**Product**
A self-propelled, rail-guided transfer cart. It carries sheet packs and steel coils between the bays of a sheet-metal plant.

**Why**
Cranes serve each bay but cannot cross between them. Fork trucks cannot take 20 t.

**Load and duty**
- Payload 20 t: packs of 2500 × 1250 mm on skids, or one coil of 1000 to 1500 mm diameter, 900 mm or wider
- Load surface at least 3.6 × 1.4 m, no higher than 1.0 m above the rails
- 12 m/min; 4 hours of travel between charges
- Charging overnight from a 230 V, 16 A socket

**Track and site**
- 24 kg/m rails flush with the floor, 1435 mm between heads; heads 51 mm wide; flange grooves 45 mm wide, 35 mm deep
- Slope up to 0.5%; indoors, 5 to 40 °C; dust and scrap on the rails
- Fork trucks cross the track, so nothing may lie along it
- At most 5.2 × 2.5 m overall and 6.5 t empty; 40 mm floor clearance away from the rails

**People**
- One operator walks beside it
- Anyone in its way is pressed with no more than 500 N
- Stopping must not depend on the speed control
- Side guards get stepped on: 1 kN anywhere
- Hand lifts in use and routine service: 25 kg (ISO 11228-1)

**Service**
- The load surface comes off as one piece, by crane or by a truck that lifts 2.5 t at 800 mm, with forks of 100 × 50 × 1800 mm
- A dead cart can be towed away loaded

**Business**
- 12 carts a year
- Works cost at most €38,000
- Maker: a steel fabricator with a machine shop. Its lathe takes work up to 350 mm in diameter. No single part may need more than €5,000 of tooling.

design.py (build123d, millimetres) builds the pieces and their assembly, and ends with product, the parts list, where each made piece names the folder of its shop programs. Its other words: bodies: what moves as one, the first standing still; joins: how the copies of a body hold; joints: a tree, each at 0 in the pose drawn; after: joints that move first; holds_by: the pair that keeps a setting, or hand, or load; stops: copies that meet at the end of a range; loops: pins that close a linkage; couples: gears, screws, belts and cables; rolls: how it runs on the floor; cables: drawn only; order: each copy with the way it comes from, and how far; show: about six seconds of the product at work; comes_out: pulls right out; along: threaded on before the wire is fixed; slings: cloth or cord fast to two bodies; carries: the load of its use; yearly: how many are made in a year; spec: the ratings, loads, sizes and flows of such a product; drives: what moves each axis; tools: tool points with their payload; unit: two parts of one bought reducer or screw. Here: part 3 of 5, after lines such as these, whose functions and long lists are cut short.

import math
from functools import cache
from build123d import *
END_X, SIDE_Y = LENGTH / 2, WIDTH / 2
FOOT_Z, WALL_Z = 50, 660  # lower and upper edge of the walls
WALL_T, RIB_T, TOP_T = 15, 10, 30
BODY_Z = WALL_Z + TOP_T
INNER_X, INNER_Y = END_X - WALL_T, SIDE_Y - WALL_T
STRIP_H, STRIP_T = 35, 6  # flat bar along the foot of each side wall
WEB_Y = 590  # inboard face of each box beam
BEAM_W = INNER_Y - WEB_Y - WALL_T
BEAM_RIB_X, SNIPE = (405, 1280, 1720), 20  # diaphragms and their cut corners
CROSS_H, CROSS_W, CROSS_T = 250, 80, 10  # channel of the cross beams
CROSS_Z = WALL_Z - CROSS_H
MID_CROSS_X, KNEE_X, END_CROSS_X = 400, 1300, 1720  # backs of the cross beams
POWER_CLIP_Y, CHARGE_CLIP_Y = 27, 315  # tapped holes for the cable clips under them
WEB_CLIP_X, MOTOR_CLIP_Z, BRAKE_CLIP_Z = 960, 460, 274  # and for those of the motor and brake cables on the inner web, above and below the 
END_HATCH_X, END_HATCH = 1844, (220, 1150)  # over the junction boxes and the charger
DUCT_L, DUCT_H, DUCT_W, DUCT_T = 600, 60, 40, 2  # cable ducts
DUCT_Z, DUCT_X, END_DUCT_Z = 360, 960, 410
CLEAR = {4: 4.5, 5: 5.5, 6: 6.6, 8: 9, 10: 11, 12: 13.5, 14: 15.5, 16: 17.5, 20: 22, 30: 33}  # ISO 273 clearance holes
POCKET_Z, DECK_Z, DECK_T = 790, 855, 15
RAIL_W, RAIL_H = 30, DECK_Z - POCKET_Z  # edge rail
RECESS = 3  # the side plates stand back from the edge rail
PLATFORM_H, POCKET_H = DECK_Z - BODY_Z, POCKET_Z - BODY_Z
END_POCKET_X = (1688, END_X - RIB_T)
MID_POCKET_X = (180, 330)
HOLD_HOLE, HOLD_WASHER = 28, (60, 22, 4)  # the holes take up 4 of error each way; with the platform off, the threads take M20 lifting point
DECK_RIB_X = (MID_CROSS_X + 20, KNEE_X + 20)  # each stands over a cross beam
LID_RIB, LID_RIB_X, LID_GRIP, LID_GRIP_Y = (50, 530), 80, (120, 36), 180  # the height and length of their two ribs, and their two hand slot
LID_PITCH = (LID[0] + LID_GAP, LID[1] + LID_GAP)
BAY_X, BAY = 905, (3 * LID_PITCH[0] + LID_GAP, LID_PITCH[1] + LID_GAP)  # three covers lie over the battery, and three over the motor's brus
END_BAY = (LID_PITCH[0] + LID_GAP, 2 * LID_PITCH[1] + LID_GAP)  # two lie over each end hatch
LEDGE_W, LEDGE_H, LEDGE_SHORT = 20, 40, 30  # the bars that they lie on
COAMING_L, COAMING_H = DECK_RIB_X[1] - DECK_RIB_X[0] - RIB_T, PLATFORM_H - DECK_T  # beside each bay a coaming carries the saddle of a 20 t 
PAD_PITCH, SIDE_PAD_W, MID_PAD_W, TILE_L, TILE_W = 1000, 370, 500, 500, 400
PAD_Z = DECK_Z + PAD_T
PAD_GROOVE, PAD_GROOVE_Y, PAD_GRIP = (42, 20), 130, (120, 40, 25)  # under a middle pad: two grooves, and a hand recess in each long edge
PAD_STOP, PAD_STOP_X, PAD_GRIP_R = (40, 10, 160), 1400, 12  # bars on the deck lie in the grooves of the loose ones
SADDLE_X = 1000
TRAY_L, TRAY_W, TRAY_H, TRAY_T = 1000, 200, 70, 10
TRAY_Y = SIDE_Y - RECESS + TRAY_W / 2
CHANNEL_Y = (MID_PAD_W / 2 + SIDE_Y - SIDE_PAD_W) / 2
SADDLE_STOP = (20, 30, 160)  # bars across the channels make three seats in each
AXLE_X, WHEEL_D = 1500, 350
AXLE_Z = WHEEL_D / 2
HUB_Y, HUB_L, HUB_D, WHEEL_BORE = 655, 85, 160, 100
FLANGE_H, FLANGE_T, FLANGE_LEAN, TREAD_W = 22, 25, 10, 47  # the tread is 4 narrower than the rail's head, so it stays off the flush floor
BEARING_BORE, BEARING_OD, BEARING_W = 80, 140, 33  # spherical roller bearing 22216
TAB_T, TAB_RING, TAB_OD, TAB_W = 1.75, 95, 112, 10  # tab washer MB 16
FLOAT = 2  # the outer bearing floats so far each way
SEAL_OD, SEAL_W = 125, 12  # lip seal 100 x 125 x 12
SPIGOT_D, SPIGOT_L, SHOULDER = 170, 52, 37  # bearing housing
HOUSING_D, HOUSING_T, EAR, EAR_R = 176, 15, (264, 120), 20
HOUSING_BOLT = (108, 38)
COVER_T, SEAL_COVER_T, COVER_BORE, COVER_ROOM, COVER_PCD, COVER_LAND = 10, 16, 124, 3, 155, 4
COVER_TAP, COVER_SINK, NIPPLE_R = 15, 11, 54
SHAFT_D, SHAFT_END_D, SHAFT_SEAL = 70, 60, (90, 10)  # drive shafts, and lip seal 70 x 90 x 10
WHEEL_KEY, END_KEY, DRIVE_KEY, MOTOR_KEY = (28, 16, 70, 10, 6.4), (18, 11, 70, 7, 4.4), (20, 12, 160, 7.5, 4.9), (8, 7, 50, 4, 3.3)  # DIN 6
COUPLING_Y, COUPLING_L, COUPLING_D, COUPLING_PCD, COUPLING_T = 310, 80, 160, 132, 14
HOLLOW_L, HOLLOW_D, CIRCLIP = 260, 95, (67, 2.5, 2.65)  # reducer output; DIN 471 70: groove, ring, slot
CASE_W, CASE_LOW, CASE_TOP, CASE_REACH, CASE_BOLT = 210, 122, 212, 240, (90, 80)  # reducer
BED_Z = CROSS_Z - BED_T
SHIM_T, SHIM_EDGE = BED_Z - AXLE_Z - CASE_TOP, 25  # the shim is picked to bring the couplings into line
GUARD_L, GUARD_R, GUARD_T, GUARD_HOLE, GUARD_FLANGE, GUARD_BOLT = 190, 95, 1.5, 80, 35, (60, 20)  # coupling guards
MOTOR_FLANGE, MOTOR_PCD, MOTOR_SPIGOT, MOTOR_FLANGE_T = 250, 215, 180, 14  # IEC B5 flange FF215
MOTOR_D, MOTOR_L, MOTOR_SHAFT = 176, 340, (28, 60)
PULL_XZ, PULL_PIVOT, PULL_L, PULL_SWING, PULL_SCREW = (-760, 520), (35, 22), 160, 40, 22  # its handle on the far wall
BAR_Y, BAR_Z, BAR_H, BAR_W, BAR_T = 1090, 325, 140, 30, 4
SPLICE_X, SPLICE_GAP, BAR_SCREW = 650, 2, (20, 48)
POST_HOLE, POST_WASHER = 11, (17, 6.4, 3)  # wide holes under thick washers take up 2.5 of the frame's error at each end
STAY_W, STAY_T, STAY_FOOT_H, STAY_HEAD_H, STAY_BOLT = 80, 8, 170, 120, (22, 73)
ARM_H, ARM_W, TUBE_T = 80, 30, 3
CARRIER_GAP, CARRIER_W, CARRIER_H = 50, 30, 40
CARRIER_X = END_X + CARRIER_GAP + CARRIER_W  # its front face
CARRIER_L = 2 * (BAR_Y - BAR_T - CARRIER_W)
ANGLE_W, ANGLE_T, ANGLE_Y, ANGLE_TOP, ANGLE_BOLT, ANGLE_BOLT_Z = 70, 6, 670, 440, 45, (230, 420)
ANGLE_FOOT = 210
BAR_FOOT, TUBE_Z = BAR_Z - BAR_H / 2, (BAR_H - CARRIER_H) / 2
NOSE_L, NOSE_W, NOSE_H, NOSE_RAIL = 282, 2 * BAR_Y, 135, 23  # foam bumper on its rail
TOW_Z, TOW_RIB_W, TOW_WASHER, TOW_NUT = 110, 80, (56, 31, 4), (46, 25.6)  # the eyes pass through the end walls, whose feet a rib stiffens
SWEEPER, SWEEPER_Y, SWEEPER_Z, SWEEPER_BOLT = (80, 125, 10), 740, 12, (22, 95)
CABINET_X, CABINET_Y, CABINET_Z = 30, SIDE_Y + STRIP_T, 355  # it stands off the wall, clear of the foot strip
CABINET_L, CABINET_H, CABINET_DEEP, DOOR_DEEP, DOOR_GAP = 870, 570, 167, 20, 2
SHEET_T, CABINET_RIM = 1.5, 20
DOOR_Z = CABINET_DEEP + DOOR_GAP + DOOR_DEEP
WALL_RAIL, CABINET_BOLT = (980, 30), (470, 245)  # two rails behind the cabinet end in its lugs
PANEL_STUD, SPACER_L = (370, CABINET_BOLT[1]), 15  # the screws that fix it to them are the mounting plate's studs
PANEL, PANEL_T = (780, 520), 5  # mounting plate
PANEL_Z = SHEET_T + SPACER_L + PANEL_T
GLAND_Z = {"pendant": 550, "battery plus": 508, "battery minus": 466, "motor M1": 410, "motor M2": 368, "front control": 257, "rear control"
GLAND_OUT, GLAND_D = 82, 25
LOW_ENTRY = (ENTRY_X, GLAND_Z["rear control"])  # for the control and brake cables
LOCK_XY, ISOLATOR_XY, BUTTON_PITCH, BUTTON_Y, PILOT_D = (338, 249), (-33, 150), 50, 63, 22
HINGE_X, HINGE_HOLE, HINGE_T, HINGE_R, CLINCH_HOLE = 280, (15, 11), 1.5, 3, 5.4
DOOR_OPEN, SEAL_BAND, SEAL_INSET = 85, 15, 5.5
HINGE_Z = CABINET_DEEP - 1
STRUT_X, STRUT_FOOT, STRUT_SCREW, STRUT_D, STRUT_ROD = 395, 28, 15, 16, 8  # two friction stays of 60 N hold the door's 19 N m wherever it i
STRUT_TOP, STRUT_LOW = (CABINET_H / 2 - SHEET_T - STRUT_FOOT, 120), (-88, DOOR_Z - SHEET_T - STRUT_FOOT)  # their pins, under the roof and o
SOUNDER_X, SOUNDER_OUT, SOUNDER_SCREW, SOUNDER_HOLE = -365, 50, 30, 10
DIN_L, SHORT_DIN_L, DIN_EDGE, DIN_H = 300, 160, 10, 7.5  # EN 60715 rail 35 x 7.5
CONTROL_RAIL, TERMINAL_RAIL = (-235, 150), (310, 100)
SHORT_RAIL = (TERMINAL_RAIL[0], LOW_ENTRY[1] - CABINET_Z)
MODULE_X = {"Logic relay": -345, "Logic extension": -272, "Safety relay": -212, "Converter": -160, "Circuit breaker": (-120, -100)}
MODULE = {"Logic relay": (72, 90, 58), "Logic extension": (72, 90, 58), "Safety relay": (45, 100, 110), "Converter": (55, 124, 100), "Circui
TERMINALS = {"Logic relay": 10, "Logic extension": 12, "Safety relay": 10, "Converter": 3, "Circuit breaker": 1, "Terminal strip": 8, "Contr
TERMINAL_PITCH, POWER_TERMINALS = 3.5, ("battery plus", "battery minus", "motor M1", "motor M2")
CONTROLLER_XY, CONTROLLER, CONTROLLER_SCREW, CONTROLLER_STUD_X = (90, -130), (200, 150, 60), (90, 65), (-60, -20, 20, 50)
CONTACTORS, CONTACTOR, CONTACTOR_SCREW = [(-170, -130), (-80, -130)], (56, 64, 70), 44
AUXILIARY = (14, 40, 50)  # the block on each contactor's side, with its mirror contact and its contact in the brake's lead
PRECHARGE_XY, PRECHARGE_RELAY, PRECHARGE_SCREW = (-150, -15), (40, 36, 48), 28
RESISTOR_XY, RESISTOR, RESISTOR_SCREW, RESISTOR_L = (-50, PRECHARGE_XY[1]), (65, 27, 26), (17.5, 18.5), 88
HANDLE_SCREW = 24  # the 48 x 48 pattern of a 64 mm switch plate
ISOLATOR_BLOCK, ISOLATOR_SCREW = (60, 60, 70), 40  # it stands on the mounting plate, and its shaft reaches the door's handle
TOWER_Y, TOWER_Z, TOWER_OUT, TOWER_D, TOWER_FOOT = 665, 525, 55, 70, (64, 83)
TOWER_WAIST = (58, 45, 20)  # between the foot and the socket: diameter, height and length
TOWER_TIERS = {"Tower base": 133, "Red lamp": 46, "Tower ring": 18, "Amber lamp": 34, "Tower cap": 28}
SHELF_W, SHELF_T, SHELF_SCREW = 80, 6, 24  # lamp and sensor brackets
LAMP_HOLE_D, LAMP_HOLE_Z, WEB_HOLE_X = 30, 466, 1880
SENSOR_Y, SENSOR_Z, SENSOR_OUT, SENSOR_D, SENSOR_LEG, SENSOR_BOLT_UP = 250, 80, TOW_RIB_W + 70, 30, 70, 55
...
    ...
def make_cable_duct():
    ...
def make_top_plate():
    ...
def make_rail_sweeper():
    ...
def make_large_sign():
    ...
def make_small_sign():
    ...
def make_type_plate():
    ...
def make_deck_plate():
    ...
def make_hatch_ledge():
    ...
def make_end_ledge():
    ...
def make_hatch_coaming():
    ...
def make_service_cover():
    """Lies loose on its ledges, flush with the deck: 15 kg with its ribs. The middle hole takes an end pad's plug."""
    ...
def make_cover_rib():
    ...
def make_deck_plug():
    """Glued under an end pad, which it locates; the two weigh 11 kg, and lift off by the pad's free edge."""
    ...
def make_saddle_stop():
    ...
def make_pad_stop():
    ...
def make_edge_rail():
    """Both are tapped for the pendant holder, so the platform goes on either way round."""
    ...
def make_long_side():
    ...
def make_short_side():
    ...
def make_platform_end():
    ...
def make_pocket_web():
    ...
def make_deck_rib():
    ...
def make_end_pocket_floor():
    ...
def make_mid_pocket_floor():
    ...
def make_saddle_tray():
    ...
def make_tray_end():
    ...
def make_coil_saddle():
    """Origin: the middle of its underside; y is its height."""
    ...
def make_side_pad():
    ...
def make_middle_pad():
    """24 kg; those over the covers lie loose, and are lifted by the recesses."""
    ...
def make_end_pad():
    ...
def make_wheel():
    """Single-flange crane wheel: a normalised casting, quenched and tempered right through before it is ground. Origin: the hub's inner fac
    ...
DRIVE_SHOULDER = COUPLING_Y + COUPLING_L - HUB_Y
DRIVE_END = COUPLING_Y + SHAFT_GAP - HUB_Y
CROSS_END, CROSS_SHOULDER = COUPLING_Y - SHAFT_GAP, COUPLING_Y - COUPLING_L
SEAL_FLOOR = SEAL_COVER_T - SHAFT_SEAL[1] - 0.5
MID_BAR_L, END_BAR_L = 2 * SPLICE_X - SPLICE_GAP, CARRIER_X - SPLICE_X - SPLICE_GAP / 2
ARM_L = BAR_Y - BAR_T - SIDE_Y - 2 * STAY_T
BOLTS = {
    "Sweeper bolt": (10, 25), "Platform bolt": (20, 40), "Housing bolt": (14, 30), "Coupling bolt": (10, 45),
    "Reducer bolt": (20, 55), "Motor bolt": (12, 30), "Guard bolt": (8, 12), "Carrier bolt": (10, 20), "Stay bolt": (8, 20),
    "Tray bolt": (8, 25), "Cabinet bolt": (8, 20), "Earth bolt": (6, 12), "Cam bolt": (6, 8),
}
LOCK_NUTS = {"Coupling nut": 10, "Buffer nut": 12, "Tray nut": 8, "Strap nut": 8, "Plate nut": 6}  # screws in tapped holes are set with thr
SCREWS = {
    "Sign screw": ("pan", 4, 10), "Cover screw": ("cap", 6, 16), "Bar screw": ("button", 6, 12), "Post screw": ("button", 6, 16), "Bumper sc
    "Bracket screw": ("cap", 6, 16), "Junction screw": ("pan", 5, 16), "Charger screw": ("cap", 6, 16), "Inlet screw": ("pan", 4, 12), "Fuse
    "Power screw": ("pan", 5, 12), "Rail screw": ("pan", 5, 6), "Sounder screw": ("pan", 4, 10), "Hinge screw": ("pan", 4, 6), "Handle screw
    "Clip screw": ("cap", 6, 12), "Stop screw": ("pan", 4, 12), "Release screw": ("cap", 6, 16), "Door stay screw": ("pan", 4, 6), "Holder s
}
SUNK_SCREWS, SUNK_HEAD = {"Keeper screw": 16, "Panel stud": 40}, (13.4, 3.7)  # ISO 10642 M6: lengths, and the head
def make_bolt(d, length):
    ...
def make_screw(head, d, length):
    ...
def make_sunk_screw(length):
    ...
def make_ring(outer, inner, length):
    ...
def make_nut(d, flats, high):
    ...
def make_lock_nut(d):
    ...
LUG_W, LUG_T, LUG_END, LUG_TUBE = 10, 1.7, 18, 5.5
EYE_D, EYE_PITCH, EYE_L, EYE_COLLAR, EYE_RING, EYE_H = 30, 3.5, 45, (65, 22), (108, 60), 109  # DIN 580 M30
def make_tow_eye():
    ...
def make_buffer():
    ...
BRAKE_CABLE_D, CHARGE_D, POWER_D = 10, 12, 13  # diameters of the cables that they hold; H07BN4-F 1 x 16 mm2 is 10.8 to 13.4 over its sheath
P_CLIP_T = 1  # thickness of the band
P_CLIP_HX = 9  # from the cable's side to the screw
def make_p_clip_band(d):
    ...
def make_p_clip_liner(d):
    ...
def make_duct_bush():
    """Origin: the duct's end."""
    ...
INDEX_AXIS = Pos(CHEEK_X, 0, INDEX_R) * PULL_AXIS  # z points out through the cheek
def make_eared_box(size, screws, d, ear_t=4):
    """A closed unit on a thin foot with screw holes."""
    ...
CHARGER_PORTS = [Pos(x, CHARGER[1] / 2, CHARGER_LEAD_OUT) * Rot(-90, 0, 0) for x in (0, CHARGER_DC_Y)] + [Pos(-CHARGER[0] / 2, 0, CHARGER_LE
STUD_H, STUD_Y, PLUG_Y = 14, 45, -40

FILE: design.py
@cache
def make_motor_controller():
    with BuildPart() as controller:
        with BuildSketch():
            RectangleRounded(*CONTROLLER[:2], 6)
            holes(CLEAR[5], corners(*CONTROLLER_SCREW))
        extrude(amount=6)
        Box(CONTROLLER[0] - 40, CONTROLLER[1] - 10, CONTROLLER[2], align=BASE)
        chamfer(controller.edges().group_by(Axis.Z)[-1], 6)
        with Locations(*[(x, STUD_Y, CONTROLLER[2]) for x in CONTROLLER_STUD_X]):
            Cylinder(8, STUD_H, align=BASE)
        with Locations((0, PLUG_Y, CONTROLLER[2])):
            Box(70, 24, STUD_H, align=BASE)
    return controller.part


@cache
def make_contactor():
    with BuildPart() as contactor:
        add(make_eared_box(CONTACTOR, tuple((0, y) for y in both(CONTACTOR_SCREW)), 5, 6))
        with Locations(*[(x, 0, CONTACTOR[2]) for x in both(STUD_H)]):
            Cylinder(7, STUD_H, align=BASE)
        with Locations(((CONTACTOR[0] + AUXILIARY[0]) / 2, 0, 0)):
            Box(*AUXILIARY, align=BASE)
    return contactor.part


def make_precharge_relay():
    return make_eared_box(PRECHARGE_RELAY, tuple((0, y) for y in both(PRECHARGE_SCREW)), 5, 6)


@cache
def make_precharge_resistor():
    with BuildPart() as resistor:
        add(make_eared_box(RESISTOR, tuple(corners(*RESISTOR_SCREW)), 4))
        with Locations(Pos(0, 0, RESISTOR[2] / 2) * Rot(0, 90, 0)):  # its two tags
            Cylinder(2, RESISTOR_L)
    return resistor.part


@cache
def make_din_rail(length):
    with BuildPart() as rail:
        with BuildSketch(Plane.YZ):
            half = [(13.5, 0), (13.5, DIN_H - 1), (17.5, DIN_H - 1), (17.5, DIN_H), (12.5, DIN_H), (12.5, 1)]
            Polygon(*half, *[(-y, z) for y, z in reversed(half)], align=None)
        extrude(amount=length / 2, both=True)
        blind(CLEAR[5], 1, [Pos(x, 0, 1) for x in both(length / 2 - DIN_EDGE)])
    return rail.part


@cache
def make_module(name):
    """A unit that clips on the rail. Origin: the rail's top."""
    w, h, deep = MODULE[name]
    with BuildPart() as module:
        with BuildSketch(Plane.YZ):
            half = [(17.5, 0), (17.5, -1), (16.5, -1), (16.5, -4), (h / 2, -4), (h / 2, 0.7 * deep), (0.3 * h, 0.7 * deep), (0.3 * h, deep)]
            Polygon(*half, *[(-y, z) for y, z in reversed(half)], align=None)
        extrude(amount=w / 2, both=True)
        power = name == "Terminal strip"  # it has the pendant's small terminals and the four large ones
        along_rail = lambda lead: GLAND_Z[lead] - CABINET_Z - TERMINAL_RAIL[1]
        with Locations((along_rail("pendant") * power, 0, 0.7 * deep)):
            with GridLocations(TERMINAL_PITCH if power else (w - 4) / TERMINALS[name], 0.8 * h, TERMINALS[name], 2):  # terminal screws
                Cylinder(1.5, 4, align=TOP, mode=Mode.SUBTRACT)
        if power:
            blind(9, 4, [Pos(along_rail(lead), y, 0.7 * deep) for lead in POWER_TERMINALS for y in both(0.4 * h)])
    return module.part


GLAND_H, GLAND_BORE = 30, 17


@cache
def make_gland():
    r = GLAND_BORE / 2
    with BuildPart() as gland:
        revolve(half_section([(r, -10), (GLAND_D / 2, -10), (GLAND_D / 2, 0), (14, 0), (14, 22), (r + 1.5, GLAND_H), (r, GLAND_H)]), Axis.Z)
        extrude(hexagon(30, GLAND_BORE), amount=7)
        extrude(hexagon(30, GLAND_BORE, 9), amount=11)
    return gland.part


PILOT_DEEP = 48


@cache
def make_button_body():
    with BuildPart() as body:
        revolve(half_section([(0, -PILOT_DEEP), (9, -PILOT_DEEP), (9, -28), (PILOT_D / 2, -28), (PILOT_D / 2, 0), (14.75, 0), (14.75, 7), (13, 9), (12, 9), (12, 5), (0, 5)]), Axis.Z)
    return body.part


@cache
def make_button_lens():
    with BuildPart() as lens:
        with Locations((0, 0, 5)):
            Cylinder(12, 9, align=BASE)
        fillet(lens.edges().sort_by(Axis.Z)[-1], 3)
    return lens.part


ISOLATOR, ISOLATOR_BOSS, ISOLATOR_SHAFT = 64, 16, 6


@cache
def make_isolator_plate():
    with BuildPart() as plate:
        with BuildSketch():
            RectangleRounded(ISOLATOR, ISOLATOR, 5)
        extrude(amount=10)
        Cylinder(PILOT_D / 2, ISOLATOR_BOSS, align=TOP)
        blind(2 * ISOLATOR_SHAFT, ISOLATOR_BOSS, [Pos(0, 0, 0)])
        with Locations(*[(*p, 10) for p in corners(HANDLE_SCREW, HANDLE_SCREW)]):
            CounterBoreHole(CLEAR[4] / 2, 4.25, 4, 10)
    return plate.part


@cache
def make_isolator_knob():
    with BuildPart() as knob:
        Cylinder(27, 14, align=BASE)
        with BuildSketch():
            SlotOverall(56, 14, rotation=90)
        extrude(amount=30)
    return knob.part


@cache
def make_isolator_block():
    with BuildPart() as block:
        add(make_eared_box(ISOLATOR_BLOCK, tuple((0, y) for y in both(ISOLATOR_SCREW)), 5, 6))
        Box(ISOLATOR_SHAFT, ISOLATOR_SHAFT, DOOR_Z - PANEL_Z - ISOLATOR_SHAFT, align=BASE)  # the handle's driver grips it when the door is shut
    return block.part


CAM_Z, CAM_T, CAM_SQUARE = DOOR_Z - CABINET_DEEP + SHEET_T, 4, 8  # the cam bears behind the cabinet's rim


@cache
def make_lock_body():
    with BuildPart() as lock:
        with BuildSketch():
            RectangleRounded(44, 34, 3)
        extrude(amount=6)
        Cylinder(PILOT_D / 2, CAM_Z - 0.1, align=TOP)
        blind(16, 10, [Pos(0, 0, 6)])
        blind(12.1, CAM_Z, [Pos(0, 0, 0)])
    return lock.part


@cache
def make_lock_spindle():
    with BuildPart() as spindle:
        revolve(half_section([(0, -2), (7.9, -2), (7.9, -4), (6, -4), (6, -CAM_Z), (0, -CAM_Z)]), Axis.Z)
        with Locations((0, 0, -2)):
            Box(7, 7, 7, align=BASE)
        with Locations((0, 0, -CAM_Z)):
            Box(CAM_SQUARE, CAM_SQUARE, CAM_T - 0.2, align=TOP)
        blind(6, 10, [Pos(0, 0, -CAM_Z - CAM_T) * Rot(180, 0, 0)])
    return spindle.part


@cache
def make_lock_cam():
    with BuildPart() as cam:
        with BuildSketch():
            with Locations((0, 7)):
                SlotOverall(36, 20, rotation=90)
            Rectangle(CAM_SQUARE + 0.1, CAM_SQUARE + 0.1, mode=Mode.SUBTRACT)
        extrude(amount=CAM_T)
        with BuildSketch(Plane.XZ.offset(-CAM_SQUARE)):  # ramps, which draw the door the last 2.5 onto its seal
            for side in (1, -1):
                Polygon(*[(3 * side, 0), (10 * side, 0), (10 * side, CAM_T - 1)][::side], align=None)
        extrude(amount=-20, mode=Mode.SUBTRACT)
    return cam.part


@cache
def make_door_seal():
    """A hollow lip profile, 23 high when free; drawn squeezed by 2.5 between door and rim."""
    size, high = (CABINET_L - 2 * SEAL_INSET, CABINET_H - 2 * SEAL_INSET), DOOR_Z - SHEET_T - CABINET_DEEP
    with BuildPart() as seal:
        with BuildSketch():
            RectangleRounded(*size, SEAL_BAND + 5)
            offset(amount=-SEAL_BAND, mode=Mode.SUBTRACT)
        extrude(amount=high)
        with BuildSketch(Plane.XY.offset(SHEET_T)):
            RectangleRounded(*(side - 2 * SHEET_T for side in size), SEAL_BAND + 5 - SHEET_T)
        extrude(amount=high - 2 * SHEET_T, mode=Mode.SUBTRACT)
    return seal.part


DOOR_PIVOT = Vector(-CABINET_H / 2 - HINGE_R, HINGE_Z)
STRUT_L = math.dist(STRUT_TOP, STRUT_LOW)
STRUT_STROKE = (DOOR_PIVOT + (Vector(STRUT_LOW) - DOOR_PIVOT).rotate(Axis.Z, DOOR_OPEN) - Vector(STRUT_TOP)).length - STRUT_L
STRUT_MOUTH, STRUT_GLAND, STRUT_PIN, STRUT_PISTON = STRUT_L - 30, 10, 6, (12, 20)

def strut_eye(z):
    """Adds a stay's eye to the open part."""
    with Locations(Pos(0, 0, z) * Rot(0, 90, 0)):
        Cylinder(STRUT_PIN + 1, STRUT_ROD + 1)
        Cylinder(STRUT_PIN / 2 + 0.05, STRUT_ROD + 1, mode=Mode.SUBTRACT)


@cache
def make_door_stay_tube():
    """Origin: its pin; z runs along the stay."""
    r, rod, bore, cap = STRUT_D / 2, STRUT_ROD / 2, STRUT_PISTON[0] / 2 + 0.05, STRUT_MOUTH - STRUT_GLAND
    with BuildPart() as tube:
        revolve(half_section([(0, 0), (rod, 0), (rod, STRUT_D), (r, STRUT_D), (r, STRUT_MOUTH), (rod + 0.05, STRUT_MOUTH), (rod + 0.05, cap), (bore, cap), (bore, STRUT_D + 4), (0, STRUT_D + 4)]), Axis.Z)
        strut_eye(0)
    return tube.part


@cache
def make_door_stay_rod():
    """Its friction piston meets the tube's cap when the door is open."""
    r, (d, long), top = STRUT_ROD / 2, STRUT_PISTON, STRUT_MOUTH - STRUT_GLAND - STRUT_STROKE
    with BuildPart() as rod:
        revolve(half_section([(0, top - long), (d / 2, top - long), (d / 2, top), (r, top), (r, STRUT_L), (0, STRUT_L)]), Axis.Z)
        strut_eye(STRUT_L)
    return rod.part


@cache
def make_door_stay_bracket():
    """Origin: its pin; the foot is at +z."""
    with BuildPart() as bracket:
        with Locations((0, 0, STRUT_FOOT)):
            Box(STRUT_D, 2 * STRUT_SCREW + 14, 5, align=TOP)
            with Locations(*pair(STRUT_D / 2 - 1.7)):
                Box(3.2, 14, STRUT_FOOT + 7, align=TOP)
        with Locations(Rot(0, 90, 0)):
            Cylinder(STRUT_PIN / 2, STRUT_D - 1)
        blind(4, 5, [Pos(0, y, STRUT_FOOT) for y in both(STRUT_SCREW)])
    return bracket.part


@cache
def make_hinge_leaf(side):
    """Origin: the mounting face, under the pin; side 1 carries the pin and the two outer knuckles."""
    third, axis = 50 / 3, Pos(0, 0, HINGE_R) * Rot(0, 90, 0)
    with BuildPart() as leaf:
        with BuildSketch():
            with Locations((0, side * 11.5)):
                Rectangle(50, 16)
            with Locations(*[(x, side * 2) for x in (both(third) if side > 0 else [0])]):
                Rectangle(third - 0.2, 4)
            holes(CLEAR[4], pair(HINGE_HOLE[0], (0, side * HINGE_HOLE[1])))
        extrude(amount=HINGE_T)
        with Locations(*[Pos(x, 0, 0) * axis for x in (both(third) if side > 0 else [0])]):
            Cylinder(HINGE_R, third - 0.2)
        with Locations(axis):
            Cylinder(1.5 if side > 0 else 1.53, 49.8, mode=Mode.ADD if side > 0 else Mode.SUBTRACT)
    return leaf.part


SOUNDER = (104, 60, 62)


@cache
def make_sounder():
    w, deep, h = SOUNDER
    with BuildPart() as sounder:
        with BuildSketch(Plane.XZ) as outline:
            Trapezoid(w, h, 82, align=(Align.CENTER, Align.MIN))
            fillet(outline.vertices().group_by(Axis.Y)[-1], 18)
        extrude(amount=deep / 2, both=True)
        with BuildSketch(Plane.XZ.offset(deep / 2)):
            with Locations((0, h / 2)):
                RectangleRounded(w - 30, h - 26, 6)
        extrude(amount=-4, mode=Mode.SUBTRACT)
        blind(4, 10, [Pos(x, 0, 0) * Rot(180, 0, 0) for x in both(SOUNDER_SCREW)])
    return sounder.part


@cache
def make_sounder_face():
    w, deep, h = SOUNDER
    with BuildPart() as face:
        with BuildSketch(Plane.XZ.offset(deep / 2 - 4)):
            with Locations((0, h / 2)):
                RectangleRounded(w - 30, h - 26, 6)
                with GridLocations(0, 8, 1, 3):
                    SlotOverall(w - 50, 2, mode=Mode.SUBTRACT)
        extrude(amount=3)
    return face.part


@cache
def make_tower_tier(name):
    with BuildPart() as tier:
        Cylinder(TOWER_D / 2, TOWER_TIERS[name], align=BASE)
        chamfer(tier.edges().filter_by(GeomType.CIRCLE), 2)
        if name == "Tower base":
            with BuildSketch():
                Circle(TOWER_D)
                Circle(TOWER_FOOT[0] / 2, mode=Mode.SUBTRACT)
            extrude(amount=TOWER_FOOT[1], mode=Mode.SUBTRACT)
            d, z, long = TOWER_WAIST
            revolve(half_section([(TOWER_D / 2, z - long / 2), (TOWER_D / 2, z + long / 2), (d / 2, z + long / 4), (d / 2, z - long / 4)]), Axis.Z, mode=Mode.SUBTRACT)
            blind(5, 12, [Pos(0, y, 0) * Rot(180, 0, 0) for y in both(SHELF_SCREW)])
    return tier.part


SENSOR_LOW, SENSOR_HIGH = 30, 45


@cache
def make_travel_sensor():
    """Origin: the underside of its bracket; the upper nut is drawn with it."""
    with BuildPart() as sensor:
        revolve(half_section([(0, -SENSOR_LOW), (SENSOR_D / 2, -SENSOR_LOW), (SENSOR_D / 2, SENSOR_HIGH - 10), (6, SENSOR_HIGH - 8), (6, SENSOR_HIGH), (0, SENSOR_HIGH)]), Axis.Z)
        extrude(hexagon(36, z=SHELF_T), amount=5)
    return sensor.part


KEY_PITCH, KEY_FIELD = 40, (390, 50)


@cache
def make_pendant_case():
    with BuildPart() as case:
        Box(*PENDANT, align=BASE)
        fillet(case.edges(), 9)
        with BuildSketch(Plane.XY.offset(PENDANT[2])):
            RectangleRounded(*KEY_FIELD, 5)
        extrude(amount=-4, mode=Mode.SUBTRACT)
    return case.part


@cache
def make_pendant_keys():
    """The black field with its direction keys; the coloured keys stand on it."""
    with BuildPart() as keys:
        with BuildSketch():
            RectangleRounded(*KEY_FIELD, 5)
        extrude(amount=3)
        with Locations(*[(k * KEY_PITCH, 0, 3) for k in (-4, -3, -2, 0, 1)]):
            Cylinder(14, 8, align=BASE)
    return keys.part


@cache
def make_pendant_key(d, high):
    with BuildPart() as key:
        Cylinder(12, high - 8, align=BASE)
        with Locations((0, 0, high - 8)):
            Cylinder(d / 2, 8, align=BASE)
        fillet(key.edges().sort_by(Axis.Z)[-1], 4)
    return key.part


SLEEVE_L = 170


@cache
def make_pendant_sleeve():
    with BuildPart() as sleeve:
        revolve(half_section([(0, 0), (22, 0), (22, 30), (19, 32), (16, 115), (18, 117), (18, 135), (13, 137), (10, SLEEVE_L), (0, SLEEVE_L)]), Axis.Z)
        with Locations(Pos(0, -32, 27) * Rot(0, 90, 0)):  # hanging ring
            Torus(12, 3)
    return sleeve.part


@cache
def make_skid():
    with BuildPart() as skid:
        with Locations(*[(x, 0, 0) for x in both(*RUNNER_X)]):
            Box(RUNNER_W, PACK[1], SKID_H - BOARD[1], align=BASE)
        with Locations((0, 0, SKID_H)):
            with GridLocations(0, (PACK[1] - BOARD[0]) / 3, 1, 4):
                Box(PACK[0], *BOARD, align=TOP)
    return skid.part


@cache
def make_sheet_pack():
    with BuildPart() as pack:
        Box(*PACK, align=BASE)
        chamfer(pack.edges(), 3)
        with Locations(*[(x, 0, PACK[2]) for x in (0, *both(BAND_X))]):
            Box(EDGE_GUARD[0], PACK[1] + 2 * EDGE_GUARD[1], EDGE_GUARD[2], align=TOP)
            with Locations((0, 0, BAND[1])):
                Box(BAND[0], PACK[1] + 2 * (EDGE_GUARD[1] + BAND[1]), PACK[2] + BAND[1], align=TOP)
    return pack.part


# ---------------------------------------------------------------- where the copies stand
# On a wall's frame x runs along the wall, y is the height and z points outward.
TURN, FLIP, SPIN = Rot(0, 0, 180), Rot(0, 180, 0), Rot(0, 0, 90)
HALVES = [Location(), TURN]
NEAR, FAR = SIDES = [half * Rot(90, 0, 0) for half in HALVES]
FRONT, REAR = ENDS = [half * Plane.YZ.location for half in HALVES]
ACROSS = Plane((0, 0, 0), x_dir=(0, 0, 1), z_dir=(0, 1, 0)).location


def on(frames, spots, z=0, then=Location()):
    return [frame * Pos(*xy, z) * then for frame in frames for xy in spots]


def at(frames, z=0, then=Location()):
    return on(frames, [(0, 0)], z, then)


def key_seats(shafts, key, d, z):
    return [shaft * Pos(d / 2 - key[3], 0, z) * Plane.YZ.location for shaft in shafts]


# Wheels in the order front near, front far, rear near, rear far; the front pair is driven.
STATIONS = [side * Pos(way * x, AXLE_Z, 0) for x in both(AXLE_X) for side, way in ((NEAR, 1), (FAR, -1))]
HUBS = at(STATIONS, HUB_Y, SPIN)
OUTER_HOUSINGS, INNER_HOUSINGS = at(STATIONS, SIDE_Y), at(STATIONS, WEB_Y, FLIP)
HOUSINGS = OUTER_HOUSINGS + INNER_HOUSINGS
BEARINGS = at(OUTER_HOUSINGS, BEARING_W / 2 - SHOULDER + FLOAT) + at(INNER_HOUSINGS, BEARING_W / 2 - SHOULDER)
TAB_WASHERS = at(BEARINGS, BEARING_W / 2, SPIN)
CLOSED_COVERS, SEAL_COVERS = at(OUTER_HOUSINGS + INNER_HOUSINGS[2:], HOUSING_T), at(INNER_HOUSINGS[:2], HOUSING_T)
COVER_FITTINGS = on(SEAL_COVERS, [(0, NIPPLE_R)], SEAL_COVER_T) + on(CLOSED_COVERS[4:], [(0, NIPPLE_R)], COVER_T)
WALL_FITTINGS = on([FRONT], NIPPLES[::-1], INNER_X, FLIP) + on([REAR], NIPPLES, INNER_X, FLIP)
COUPLINGS = at(STATIONS[:2], COUPLING_Y, SPIN)
CROSS_SHAFT = STATIONS[0] * SPIN
GUARDS = [Pos(AXLE_X, y, AXLE_Z) * end * Pos(0, 0, -GUARD_R) for y in both(COUPLING_Y) for end in ENDS]
MOTOR = Pos(AXLE_X - CASE_REACH, 0, AXLE_Z) * Rot(0, -90, 0)
BRAKE = MOTOR * Pos(0, 0, MOTOR_L)
PULL = FAR * Pos(*PULL_XZ, SIDE_Y)
DUCTS = [FRONT * Pos(DUCT_W / 2 - WEB_Y, DUCT_Z, x) for x in (*both(DUCT_X), 0)] + on(ENDS, [(0, END_DUCT_Z)], INNER_X - DUCT_W / 2, Rot(0, 90, 0))
CHARGE_Y, POWER_Y = CHARGE_CLIP_Y + CHARGE_D / 2 + P_CLIP_HX, POWER_CLIP_Y - POWER_D / 2 - P_CLIP_HX  # the clipped cables
BRAKE_CABLE_Z = BRAKE_CLIP_Z + BRAKE_CABLE_D / 2 + P_CLIP_HX
CLIPS = {CHARGE_D: [Pos(x, CHARGE_Y, CROSS_Z) * FLIP * Rot(0, 0, -90) for x in (CROSS_W / 2 - END_CROSS_X, -KNEE_X - CROSS_W / 2)],
         POWER_D: [Pos(x, side * POWER_Y, CROSS_Z) * FLIP * Rot(0, 0, side * 90) for x in both(MID_CROSS_X + CROSS_W / 2) for side in (1, -1)]
         + [NEAR * Pos(WEB_CLIP_X, MOTOR_CLIP_Z + side * POWER_Y, WEB_Y) * FLIP * Rot(0, 0, side * 90) for side in (1, -1)],
         BRAKE_CABLE_D: [NEAR * Pos(WEB_CLIP_X, BRAKE_CABLE_Z, WEB_Y) * FLIP * Rot(0, 0, -90)]}
BEAM_Y = -(INNER_Y - BEAM_W / 2)
PLATE_Y = -(SIDE_Y - RECESS - WALL_T / 2)
TRAYS = [end * Pos(-TRAY_Y, BODY_Z, x) for end in ENDS for x in both(SADDLE_X)]
HOLDS, REDUCER_HOLDS = on([Location()], HOLD_BOLTS, BODY_Z + RIB_T), on([Pos(AXLE_X, 0, 0)], corners(*CASE_BOLT), CROSS_Z)
END_LID_XY = [(END_HATCH_X, y) for y in both(LID_PITCH[1] / 2)]
LIDS = on(HALVES, [(BAY_X + k * LID_PITCH[0], 0) for k in (-1, 0, 1)], DECK_Z - RIB_T) + on(HALVES, END_LID_XY, DECK_Z - RIB_T)
LEDGE_Z = DECK_Z - RIB_T - LEDGE_H / 2
NOSES = on(ENDS, [(0, BAR_FOOT)], CARRIER_X)
CUSHIONS = at(NOSES, NOSE_RAIL)
LAMP_BRACKETS = [half * Pos(END_X, TOWER_Y, TOWER_Z) * Rot(180, 0, 0) for half in HALVES]
TOWERS = [half * Pos(END_X + TOWER_OUT, TOWER_Y, TOWER_Z) for half in HALVES]
SENSOR_BRACKETS = [half * Pos(INNER_X, SENSOR_Y, SENSOR_Z) * TURN for half in HALVES]
SENSORS = on(SENSOR_BRACKETS, [(SENSOR_OUT, 0)])
CHARGER_AT = REAR * Pos(0, CHARGER_Z, INNER_X) * FLIP
CHARGER_GLANDS = [CHARGER_AT * port for port in CHARGER_PORTS]
EARTH = on([REAR], EARTH_SCREWS, INNER_X, FLIP)
CABINET = NEAR * Pos(CABINET_X, CABINET_Z, CABINET_Y)
DOOR, PANEL_FACE = CABINET * Pos(0, 0, DOOR_Z), CABINET * Pos(0, 0, PANEL_Z)
GLANDS = [CABINET * Pos(CABINET_L / 2, z - CABINET_Z, GLAND_OUT) * Rot(0, 90, 0) for z in GLAND_Z.values()]
HINGES = [CABINET * Pos(x, -CABINET_H / 2, HINGE_Z) * Rot(90, 0, 0) for x in both(HINGE_X)]
STRUTS = [CABINET * Plane((x, *STRUT_TOP), x_dir=(1, 0, 0), z_dir=(0, STRUT_LOW[0] - STRUT_TOP[0], STRUT_LOW[1] - STRUT_TOP[1])).location for x in both(STRUT_X)]
STRUT_BRACKETS = [CABINET * Pos(x, *pin) * turn for pin, turn in ((STRUT_TOP, Rot(-90, 0, 0)), (STRUT_LOW, Location())) for x in both(STRUT_X)]
SOUNDER_AT = Pos(CABINET_X + SOUNDER_X, -CABINET_Y - SOUNDER_OUT, CABINET_Z + CABINET_H / 2)
DIN_RAILS = [PANEL_FACE * Pos(*CONTROL_RAIL), PANEL_FACE * Pos(*TERMINAL_RAIL) * SPIN, PANEL_FACE * Pos(*SHORT_RAIL) * SPIN]
BANK = Pos(BATTERY_X, 0, 0) * Rot(0, 0, -90)  # its y runs ahead
BLOC_X, BLOC_Y = (BLOC[0] + ROW_GAP) / 2, [(k - 1.5) * (BLOC[1] + BLOC_GAP) for k in range(4)]
HOLDER = Pos(PENDANT_X, -SIDE_Y, HOLDER_Z)
PENDANT_AT = HOLDER * Rot(PENDANT_TILT, 0, 0) * Pos(0, HOLDER_T + PENDANT[1] / 2 - HOLDER_FLOOR, HOLDER_T)
KEYS = PENDANT_AT * Pos(0, 0, PENDANT[2] - 1)
SLEEVE = PENDANT_AT * Pos(PENDANT[0] / 2, 0, PENDANT[2] / 2) * Rot(0, 90, 0)
SKIDS = [Pos(PACK_X, 0, PAD_Z + k * (SKID_H + PACK[2])) for k in range(4)]


def bar_from(side, x, way):
    return side * Plane((x, BAR_Z, BAR_Y), x_dir=(0, -way, 0), z_dir=(way, 0, 0)).location


def on_rail(*xs):
    return on([PANEL_FACE], [(x, CONTROL_RAIL[1]) for x in xs], DIN_H)


PLACES = {
    "Inner web": at(SIDES, WEB_Y),
    "Near wall": at([NEAR], INNER_Y),
    "Far wall": at([FAR], INNER_Y),
    "Front wall": at([FRONT], INNER_X),
    "Rear wall": at([REAR], INNER_X),
    "Beam floor": on(ENDS, [(BEAM_Y, FOOT_Z + WALL_T / 2)]),
    "Beam rib": [end * Pos(BEAM_Y, FOOT_Z + WALL_T, x - RIB_T / 2) for end in ENDS for x in both(*BEAM_RIB_X)],
    "Foot strip": on(ENDS, [(-SIDE_Y - STRIP_T / 2, FOOT_Z + STRIP_H / 2)]),
    "Keeper strip": on(SIDES, pair(AXLE_X, (0, FOOT_Z + STRIP_H / 2)), SIDE_Y),
    "Keeper screw": on(SIDES, KEEPER_SCREWS, SIDE_Y + STRIP_T),
    "Cross beam": [half * Pos(x, 0, CROSS_Z + CROSS_H / 2) * facing * ACROSS for half in HALVES for x, facing in ((MID_CROSS_X, Location()), (KNEE_X, Location()), (END_CROSS_X, TURN))],
    "Knee": [end * place for end in ENDS for place in (Pos(WEB_Y, CROSS_Z, KNEE_X), Pos(-WEB_Y, CROSS_Z, KNEE_X + RIB_T) * FLIP)],
    "Drive plate": [Pos(AXLE_X, 0, BED_Z)],
    "Battery bearer": [BANK * SPIN * half * Pos(BEARER_X, 0, BIN_TOP - BIN_T - BEARER_H / 2) * ACROSS for half in HALVES],
    "Cable duct": DUCTS,
    "Duct bush": [duct * end * Pos(0, 0, DUCT_L / 2) for duct in DUCTS for end in (Location(), FLIP)],
    "Clip band": CLIPS[CHARGE_D],
    "Clip liner": CLIPS[CHARGE_D],
    "Large clip band": CLIPS[POWER_D],
    "Large clip liner": CLIPS[POWER_D],
    "Small clip band": CLIPS[BRAKE_CABLE_D],
    "Small clip liner": CLIPS[BRAKE_CABLE_D],
    "Clip screw": [screw for d, clips in CLIPS.items() for screw in on(clips, [(d / 2 + P_CLIP_HX, 0)], 2 * P_CLIP_T + 0.2)],
    "Top plate": [Pos(0, 0, WALL_Z)],
    "Rail sweeper": on(ENDS, pair(SWEEPER_Y, (0, SWEEPER_Z)), INNER_X - SWEEPER[2]),
    "Sweeper bolt": on(ENDS, SWEEPER_BOLTS, END_X),
    "Buffer": on(ENDS, BUFFERS, END_X),
    "Buffer nut": on(ENDS, BUFFERS, INNER_X, FLIP),
    "Tow eye": on(ENDS, [(0, TOW_Z)], END_X),
    "Tow washer": on(ENDS, [(0, TOW_Z)], INNER_X, FLIP),
    "Tow nut": on(ENDS, [(0, TOW_Z)], INNER_X - TOW_WASHER[2], FLIP),
    "Tow rib": on(ENDS, [(0, FOOT_Z + WALL_T / 2)], INNER_X - TOW_RIB_W / 2, Rot(0, 90, 0)),
    "Large sign": on([NEAR], BIG_SIGN_XZ, SIDE_Y),
    "Small sign": on([NEAR], SMALL_SIGN_XZ, SIDE_Y),
    "Type plate": on([NEAR], TYPE_PLATE_XZ, SIDE_Y),
    "Sign screw": on([NEAR], SIGN_SCREWS, SIDE_Y + SIGN_T),
    "Deck plate": [Pos(0, 0, DECK_Z - DECK_T)],
    "Hatch coaming": on(ENDS, pair((BAY[1] + WALL_T) / 2, (0, BODY_Z + COAMING_H / 2)), sum(DECK_RIB_X) / 2),
    "Hatch ledge": on(ENDS, pair((BAY[1] - LEDGE_W) / 2, (0, LEDGE_Z)), BAY_X),
    "End ledge": on(HALVES, pair((END_BAY[0] - LEDGE_W) / 2, (END_HATCH_X, 0)), LEDGE_Z, NEAR),
    "Service cover": LIDS,
    "Cover rib": on(LIDS, pair(LID_RIB_X), -LID_RIB[0] / 2, NEAR),
    "Deck plug": on([Location()], HOLD_BOLTS, DECK_Z - DECK_T) + on(HALVES, END_LID_XY, DECK_Z - DECK_T),
    "Pad stop": on(ENDS, pair(PAD_GROOVE_Y, (0, DECK_Z + PAD_STOP[1] / 2)), PAD_STOP_X),
    "Saddle stop": [Pos(x, y, DECK_Z + SADDLE_STOP[1] / 2) * NEAR for x, y in corners(PAD_PITCH / 2, CHANNEL_Y)],
    "Edge rail": on(ENDS, [(RAIL_W / 2 - SIDE_Y, DECK_Z - RAIL_H / 2)]),
    "Long side": [end * Pos(PLATE_Y, BODY_Z + POCKET_H / 2, x) for end in ENDS for x in both((END_POCKET_X[0] + MID_POCKET_X[1]) / 2)],
    "Short side": on(ENDS, [(PLATE_Y, BODY_Z + POCKET_H / 2)]),
    "Platform end": on(ENDS, [(0, BODY_Z)], END_POCKET_X[1]),
    "Pocket web": [end * Pos(0, BODY_Z, x) for end in ENDS for x in (MID_POCKET_X[0], MID_POCKET_X[1] - RIB_T, END_POCKET_X[0])],
    "Deck rib": [end * Pos(0, BODY_Z, x - RIB_T / 2) for end in ENDS for x in DECK_RIB_X],
    "End pocket floor": on(HALVES, [(END_POCKET_X[0], 0)], BODY_Z),
    "Mid pocket floor": on(HALVES, [(MID_POCKET_X[0], 0)], BODY_Z),
    "Saddle tray": TRAYS,
    "Tray end": [tray * Pos(0, (TRAY_H + TRAY_T) / 2, x) * Rot(0, 90, 0) for tray in TRAYS for x in both((TRAY_L - RIB_T) / 2)],
    "Coil saddle": on(SIDES, pair(SADDLE_X, (0, BODY_Z + TRAY_T)), TRAY_Y),
    "Platform washer": HOLDS,
    "Platform bolt": at(HOLDS, HOLD_WASHER[2]),
    "Side pad": [FRONT * Pos(y, DECK_Z, x) for x in (-PAD_PITCH, 0, PAD_PITCH) for y in both(SIDE_Y - SIDE_PAD_W / 2)],
    "Middle pad": [FRONT * Pos(0, DECK_Z, x) for x in (-PAD_PITCH, 0, PAD_PITCH)],
    "End pad": on(ENDS, [((k - 1.5) * TILE_W, DECK_Z) for k in range(4)], END_X - TILE_L / 2),
    "Wheel": HUBS,
    "Driven shaft": HUBS[:2],
    "Idler shaft": HUBS[2:],
    "Wheel key": key_seats(HUBS, WHEEL_KEY, WHEEL_BORE, HUB_L / 2),
    "Bearing housing": HOUSINGS,
    "Housing bolt": on(HOUSINGS, corners(*HOUSING_BOLT), HOUSING_T),
    "Wheel seal": at(HOUSINGS, SEAL_W - SPIGOT_L, FLIP),  # its lip faces the wheel: dirt stays out, and spent grease can leave
    "Bearing outer ring": BEARINGS,
    "Bearing inner ring": BEARINGS,
    "Tab washer": TAB_WASHERS,
    "Locknut": at(TAB_WASHERS, TAB_T),
    "Locating ring": at(INNER_HOUSINGS, -2 * FLOAT),
    "Closed cover": CLOSED_COVERS,
    "Seal cover": SEAL_COVERS,
    "Cover seal": at(SEAL_COVERS, SEAL_FLOOR + SHAFT_SEAL[1], FLIP),
    "Cover screw": on(HOUSINGS, COVER_SCREWS, HOUSING_T + COVER_LAND),
    "Grease nipple": on(CLOSED_COVERS[:4], [(0, NIPPLE_R)], COVER_T) + on(ENDS, NIPPLES, END_X),
    "Grease fitting": COVER_FITTINGS + WALL_FITTINGS,
    "Half coupling": COUPLINGS + at(STATIONS[:2], COUPLING_Y, FLIP * SPIN),
    "Coupling key": key_seats(HUBS[:2], END_KEY, SHAFT_END_D, (DRIVE_END + DRIVE_SHOULDER) / 2) + [seat for z in both((CROSS_END + CROSS_SHOULDER) / 2) for seat in key_seats([CROSS_SHAFT], END_KEY, SHAFT_END_D, z)],
    "Coupling bolt": on(COUPLINGS, circle(COUPLING_PCD, 6, 30), COUPLING_T),
    "Coupling nut": on(COUPLINGS, circle(COUPLING_PCD, 6, 30), -COUPLING_T, FLIP),
    "Cross shaft": [CROSS_SHAFT],
    "Drive key": key_seats([CROSS_SHAFT], DRIVE_KEY, SHAFT_D, 0),
    "Circlip": at(STATIONS[:2], HOLLOW_L / 2),
    "Reducer case": STATIONS[:1],
    "Reducer output": [CROSS_SHAFT],
    "Reducer input": [MOTOR],
    "Reducer shim": [Pos(AXLE_X, 0, BED_Z - SHIM_T)],
    "Washer": REDUCER_HOLDS,
    "Reducer bolt": at(REDUCER_HOLDS, 3),
    "Coupling guard": GUARDS,
    "Guard bolt": on([Pos(AXLE_X, 0, 0)], GUARD_BOLTS, BED_Z - GUARD_T, FLIP),
    "Motor case": [MOTOR],
    "Motor armature": [MOTOR],
    "Motor key": key_seats([MOTOR], MOTOR_KEY, MOTOR_SHAFT[0], -6 - MOTOR_SHAFT[1] / 2),
    "Motor bolt": on([MOTOR], circle(MOTOR_PCD, 4), MOTOR_FLANGE_T),
    "Brake magnet": [BRAKE],
    "Brake disc": [BRAKE],
    "Brake cover": [BRAKE],
    "Release lever": [BRAKE],
    "Release base": [PULL],
    "Release handle": [PULL],
    "Release pin": [PULL * INDEX_AXIS],
    "Release screw": on([FAR], PULL_SCREWS, SIDE_Y + 4),
    "Carrier tube": on(ENDS, [(0, BAR_Z + z) for z in both(TUBE_Z)], CARRIER_X - CARRIER_W / 2, Rot(0, 90, 0)),
    "Carrier post": [half * Pos(CARRIER_X - CARRIER_W / 2, way * (CARRIER_L + CARRIER_W) / 2, BAR_Z) * Rot(0, 0, way * 90) for half in HALVES for way in (1, -1)],
    "Carrier angle": on(HALVES, [(END_X, y) for y in ANGLE_HEELS], ANGLE_FOOT),
    "Carrier bolt": on(ENDS, ANGLE_BOLTS, END_X + ANGLE_T),
    "Stay foot": on(SIDES, STAYS, SIDE_Y),
    "Stay arm": on(SIDES, STAYS, SIDE_Y + STAY_T + ARM_L / 2),
    "Stay head": on(SIDES, STAYS, SIDE_Y + STAY_T + ARM_L),
    "Stay bolt": on(SIDES, STAY_BOLTS, SIDE_Y + STAY_T),
    "Middle bar": [bar_from(side, -MID_BAR_L / 2, 1) for side in SIDES],
    "End bar": [bar_from(side, way * (CARRIER_X - END_BAR_L), way) for side in SIDES for way in (1, -1)],
    "Bar screw": on(SIDES, [p for stay in STAYS for p in corners(*BAR_SCREW, stay)], BAR_Y),
    "Post screw": on(SIDES, POST_SCREWS, BAR_Y + POST_WASHER[2]),
    "Bar washer": on(SIDES, POST_SCREWS, BAR_Y),
    "Bumper rail": NOSES,
    "Bumper cover": CUSHIONS,
    "Bumper tip": CUSHIONS,
    "Bumper washer": on(ENDS, NOSE_BOLTS, CARRIER_X - TUBE_T, FLIP),
    "Bumper screw": on(ENDS, NOSE_BOLTS, CARRIER_X - TUBE_T - POST_WASHER[2], FLIP),
    "Lamp bracket": LAMP_BRACKETS,
    **{name: at(TOWERS, sum(list(TOWER_TIERS.values())[:k])) for k, name in enumerate(TOWER_TIERS)},
    "Tower screw": on(LAMP_BRACKETS, [(TOWER_OUT, y) for y in both(SHELF_SCREW)], SHELF_T),
    "Sensor bracket": SENSOR_BRACKETS,
    "Travel sensor": SENSORS,
    "Sensor nut": at(SENSORS, 0, FLIP),
    "Bracket screw": on(ENDS, TOWER_BOLTS, END_X + SHELF_T) + on(ENDS, SENSOR_BOLTS, INNER_X - SHELF_T, FLIP),
    "Junction box": on([NEAR], JUNCTIONS, WEB_Y, FLIP),
    "Junction screw": on([NEAR], JUNCTION_SCREWS, WEB_Y - 4, FLIP),
    "Charger": [CHARGER_AT],
    "Charger gland": CHARGER_GLANDS,
    "Charger screw": on([REAR], CHARGER_SCREWS, INNER_X - 4, FLIP),
    "Charging inlet": on([REAR], [(0, INLET_Z)], END_X),
    "Inlet screw": on([REAR], INLET_SCREWS, END_X + 4),
    "Earth lug": EARTH,
    "Earth bolt": at(EARTH, LUG_T),
    "Knee grommet": on([FRONT], pair(KNEE_HOLE_Y, (0, DUCT_Z)), KNEE_X + RIB_T) + on([REAR], [(KNEE_HOLE_Y, DUCT_Z)], KNEE_X + RIB_T),
    "Large grommet": on([NEAR], [*ENTRIES, LOW_ENTRY], SIDE_Y) + on(SIDES, ENTRIES, WEB_Y, FLIP) + on([NEAR], [LOW_ENTRY], WEB_Y, FLIP),
    "Small grommet": [hole for end, lead in zip(ENDS, NOSE_LEADS) for hole in on([end], [(TOWER_Y, LAMP_HOLE_Z), lead], INNER_X, FLIP)] + on([NEAR], WEB_HOLES[1:2], WEB_Y, FLIP) + on([FAR], WEB_HOLES, WEB_Y, FLIP),
    "Battery tray": at([BANK], BATTERY_Z - BIN_T),
    "Tray bolt": on([BANK], corners(*BIN_BOLT), BIN_TOP),
    "Tray nut": on([BANK], corners(*BIN_BOLT), BIN_TOP - BIN_T - BEARER_T, FLIP),

    "Battery bloc": [BANK * Pos(x, y, BATTERY_Z) * HALVES[k % 2] for x in both(BLOC_X) for k, y in enumerate(BLOC_Y)],
    "Battery strap": at([BANK], STRAP_Z),
    "Strap sponge": on([BANK], pair((STRAP_W - SPONGE_W) / 2), STRAP_Z - SPONGE_T / 2, Rot(90, 0, 0)),
    "Weld nut": on([BANK], STRAP_BOLTS, BATTERY_Z - BIN_T, FLIP),
    "Strap bolt": on([BANK], STRAP_BOLTS, BATTERY_Z - BIN_T - WELD_NUT[2] + STRAP_BOLT_L),
    "Strap nut": on([BANK], STRAP_BOLTS, STRAP_Z + STRAP_T),
    "Fuse box": on([FAR], [FUSE_XZ], SIDE_Y),
    "Fuse screw": on([FAR], FUSE_SCREWS, SIDE_Y + 4),
    "Stop box": on([FAR], STOPS, SIDE_Y),
    "Stop head": on([FAR], STOPS, SIDE_Y + STOP_BOX[2]),
    "Stop screw": on([FAR], STOP_SCREWS, SIDE_Y + 4),
    "Wall rail": on([CABINET], [(0, y) for y in both(CABINET_BOLT[1])], 0, FLIP),
    "Panel stud": on([CABINET], corners(*PANEL_STUD), -STRIP_T, FLIP),
    "Cabinet": [CABINET],
    "Gland side": [CABINET * Pos(CABINET_L / 2, 0, 0)],
    "Plain side": [CABINET * TURN * Pos(CABINET_L / 2, 0, 0)],
    "Panel spacer": on([CABINET], corners(*PANEL_STUD), SHEET_T),
    "Mounting plate": at([CABINET], PANEL_Z - PANEL_T),
    "Plate nut": on([PANEL_FACE], corners(*PANEL_STUD)),
    "Cabinet bolt": on([CABINET], corners(*CABINET_BOLT)),
    "Motor controller": on([PANEL_FACE], [CONTROLLER_XY]),
    "Line contactor": on([PANEL_FACE], CONTACTORS),
    "Precharge relay": on([PANEL_FACE], [PRECHARGE_XY]),
    "Precharge resistor": on([PANEL_FACE], [RESISTOR_XY]),
    "Resistor screw": on([PANEL_FACE], RESISTOR_SCREWS, 4),
    "Power screw": on([PANEL_FACE], POWER_SCREWS, 6),
    "DIN rail": DIN_RAILS[:2],
    "Short rail": DIN_RAILS[2:],
    "Rail screw": on([PANEL_FACE], RAIL_SCREWS, 1),
    "Logic relay": on_rail(MODULE_X["Logic relay"]),
    "Logic extension": on_rail(MODULE_X["Logic extension"]),
    "Safety relay": on_rail(MODULE_X["Safety relay"]),
    "Converter": on_rail(MODULE_X["Converter"]),
    "Circuit breaker": on_rail(*MODULE_X["Circuit breaker"]),
    "Terminal strip": at(DIN_RAILS[1:2], DIN_H),
    "Control strip": at(DIN_RAILS[2:], DIN_H),
    "Cable gland": GLANDS,
    "Gland nut": at(GLANDS, -SHEET_T, FLIP),
    "Sounder": [SOUNDER_AT],
    "Sounder face": [SOUNDER_AT],
    "Sounder screw": on([SOUNDER_AT], pair(SOUNDER_SCREW), -SHEET_T, FLIP),
    "Door": [DOOR * FLIP],
    "Door seal": at([CABINET], CABINET_DEEP),
    "Door stay tube": STRUTS,
    "Door stay rod": STRUTS,
    "Door stay bracket": STRUT_BRACKETS,
    "Door stay screw": on(STRUT_BRACKETS, [(0, y) for y in both(STRUT_SCREW)], STRUT_FOOT + SHEET_T),
    "Door lock": on([DOOR], LOCKS),
    "Lock spindle": on([DOOR], LOCKS),
    "Lock cam": on([DOOR], LOCKS, -CAM_Z, FLIP),
    "Cam bolt": on([DOOR], LOCKS, -CAM_Z - CAM_T, FLIP),
    "Button body": on([DOOR], BUTTONS),
    "White lens": on([DOOR], BUTTONS[:1]),
    "Blue lens": on([DOOR], BUTTONS[1:2]),
    "Red lens": on([DOOR], BUTTONS[2:3]),
    "Green lens": on([DOOR], BUTTONS[3:]),
    "Panel nut": on([DOOR], LOCKS + BUTTONS, -SHEET_T, FLIP),
    "Isolator plate": on([DOOR], [ISOLATOR_XY]),
    "Isolator knob": on([DOOR], [ISOLATOR_XY], 10),
    "Handle screw": on([DOOR], HANDLE_SCREWS, 6),
    "Isolator block": on([PANEL_FACE], [ISOLATOR_XY]),
    "Hinge door leaf": HINGES,
    "Hinge frame leaf": HINGES,
    "Hinge screw": on(HINGES, HINGE_SCREWS[:2], HINGE_T) + on(HINGES, HINGE_SCREWS[2:], HINGE_T),
    "Clinch nut": on([DOOR], HANDLE_SCREWS, -SHEET_T, FLIP) + on(HINGES, HINGE_SCREWS[:2], -SHEET_T, FLIP) + on(HINGES, HINGE_SCREWS[2:], -SHEET_T, FLIP),
    "Pendant holder": [HOLDER],
    "Holder screw": on([NEAR], HOLDER_SCREWS, SIDE_Y + HOLDER_T),
    "Pendant case": [PENDANT_AT],
    "Pendant keys": at([KEYS], -3),
    "Start key": on([KEYS], [(-KEY_PITCH, 0)]),
    "Blue key": on([KEYS], [(k * KEY_PITCH, 0) for k in (2, 3)]),
    "Stop button": on([KEYS], [(4 * KEY_PITCH, 0)]),
    "Pendant sleeve": [SLEEVE],
    "Skid": SKIDS,
    "Bare pack": at(SKIDS[:1], SKID_H),
    "Wrapped pack": at(SKIDS[1:], SKID_H),
}
RAIL_HEAD = Pos(0, 0, FLANGE_H)  # the treads run on rails sunk in the floor; without its track the cart stands on its flanges
AT = {name: [RAIL_HEAD * place for place in places] for name, places in PLACES.items()}

if __name__ == "__main__":
    assembly = Compound(children=[
        *[place * make_inner_web() for place in AT["Inner web"]],  # Inner web
        *[place * make_near_wall() for place in AT["Near wall"]],  # Near wall
        *[place * make_far_wall() for place in AT["Far wall"]],  # Far wall
        *[place * make_front_wall() for place in AT["Front wall"]],  # Front wall
        *[place * make_rear_wall() for place in AT["Rear wall"]],  # Rear wall
        *[place * make_beam_floor() for place in AT["Beam floor"]],  # Beam floor
        *[place * make_beam_rib() for place in AT["Beam rib"]],  # Beam rib
        *[place * make_foot_strip() for place in AT["Foot strip"]],  # Foot strip
        *[place * make_keeper_strip() for place in AT["Keeper strip"]],  # Keeper strip
        *[place * make_sunk_screw(SUNK_SCREWS["Keeper screw"]) for place in AT["Keeper screw"]],  # Keeper screw
        *[place * make_cross_beam() for place in AT["Cross beam"]],  # Cross beam
        *[place * make_knee() for place in AT["Knee"]],  # Knee
        *[place * make_drive_plate() for place in AT["Drive plate"]],  # Drive plate
        *[place * make_battery_bearer() for place in AT["Battery bearer"]],  # Battery bearer
        *[place * make_cable_duct() for place in AT["Cable duct"]],  # Cable duct
        *[place * make_duct_bush() for place in AT["Duct bush"]],  # Duct bush
        *[place * make_p_clip_band(CHARGE_D) for place in AT["Clip band"]],  # Clip band
        *[place * make_p_clip_liner(CHARGE_D) for place in AT["Clip liner"]],  # Clip liner
        *[place * make_p_clip_band(POWER_D) for place in AT["Large clip band"]],  # Large clip band
        *[place * make_p_clip_liner(POWER_D) for place in AT["Large clip liner"]],  # Large clip liner
        *[place * make_p_clip_band(BRAKE_CABLE_D) for place in AT["Small clip band"]],  # Small clip band
        *[place * make_p_clip_liner(BRAKE_CABLE_D) for place in AT["Small clip liner"]],  # Small clip liner
        *[place * make_screw(*SCREWS["Clip screw"]) for place in AT["Clip screw"]],  # Clip screw
        *[place * make_top_plate() for place in AT["Top plate"]],  # Top plate
        *[place * make_rail_sweeper() for place in AT["Rail sweeper"]],  # Rail sweeper
        *[place * make_bolt(*BOLTS["Sweeper bolt"]) for place in AT["Sweeper bolt"]],  # Sweeper bolt
        *[place * make_buffer() for place in AT["Buffer"]],  # Buffer
        *[place * make_lock_nut(LOCK_NUTS["Buffer nut"]) for place in AT["Buffer nut"]],  # Buffer nut
        *[place * make_tow_eye() for place in AT["Tow eye"]],  # Tow eye
        *[place * make_ring(*TOW_WASHER) for place in AT["Tow washer"]],  # Tow washer
        *[place * make_nut(EYE_D, *TOW_NUT) for place in AT["Tow nut"]],  # Tow nut
        *[place * make_tow_rib() for place in AT["Tow rib"]],  # Tow rib
        *[place * make_large_sign() for place in AT["Large sign"]],  # Large sign
        *[place * make_small_sign() for place in AT["Small sign"]],  # Small sign
        *[place * make_type_plate() for place in AT["Type plate"]],  # Type plate
        *[place * make_screw(*SCREWS["Sign screw"]) for place in AT["Sign screw"]],  # Sign screw
        *[place * make_deck_plate() for place in AT["Deck plate"]],  # Deck plate
        *[place * make_hatch_coaming() for place in AT["Hatch coaming"]],  # Hatch coaming
        *[place * make_hatch_ledge() for place in AT["Hatch ledge"]],  # Hatch ledge
        *[place * make_end_ledge() for place in AT["End ledge"]],  # End ledge
        *[place * make_service_cover() for place in AT["Service cover"]],  # Service cover
        *[place * make_cover_rib() for place in AT["Cover rib"]],  # Cover rib
        *[place * make_deck_plug() for place in AT["Deck plug"]],  # Deck plug
        *[place * make_pad_stop() for place in AT["Pad stop"]],  # Pad stop
        *[place * make_saddle_stop() for place in AT["Saddle stop"]],  # Saddle stop
        *[place * make_edge_rail() for place in AT["Edge rail"]],  # Edge rail
        *[place * make_long_side() for place in AT["Long side"]],  # Long side
        *[place * make_short_side() for place in AT["Short side"]],  # Short side
        *[place * make_platform_end() for place in AT["Platform end"]],  # Platform end
        *[place * make_pocket_web() for place in AT["Pocket web"]],  # Pocket web
        *[place * make_deck_rib() for place in AT["Deck rib"]],  # Deck rib
        *[place * make_end_pocket_floor() for place in AT["End pocket floor"]],  # End pocket floor
        *[place * make_mid_pocket_floor() for place in AT["Mid pocket floor"]],  # Mid pocket floor
        *[place * make_saddle_tray() for place in AT["Saddle tray"]],  # Saddle tray
        *[place * make_tray_end() for place in AT["Tray end"]],  # Tray end
        *[place * make_coil_saddle() for place in AT["Coil saddle"]],  # Coil saddle
        *[place * make_ring(*HOLD_WASHER) for place in AT["Platform washer"]],  # Platform washer
        *[place * make_bolt(*BOLTS["Platform bolt"]) for place in AT["Platform bolt"]],  # Platform bolt
        *[place * make_side_pad() for place in AT["Side pad"]],  # Side pad
        *[place * make_middle_pad() for place in AT["Middle pad"]],  # Middle pad
        *[place * make_end_pad() for place in AT["End pad"]],  # End pad
        *[place * make_wheel() for place in AT["Wheel"]],  # Wheel
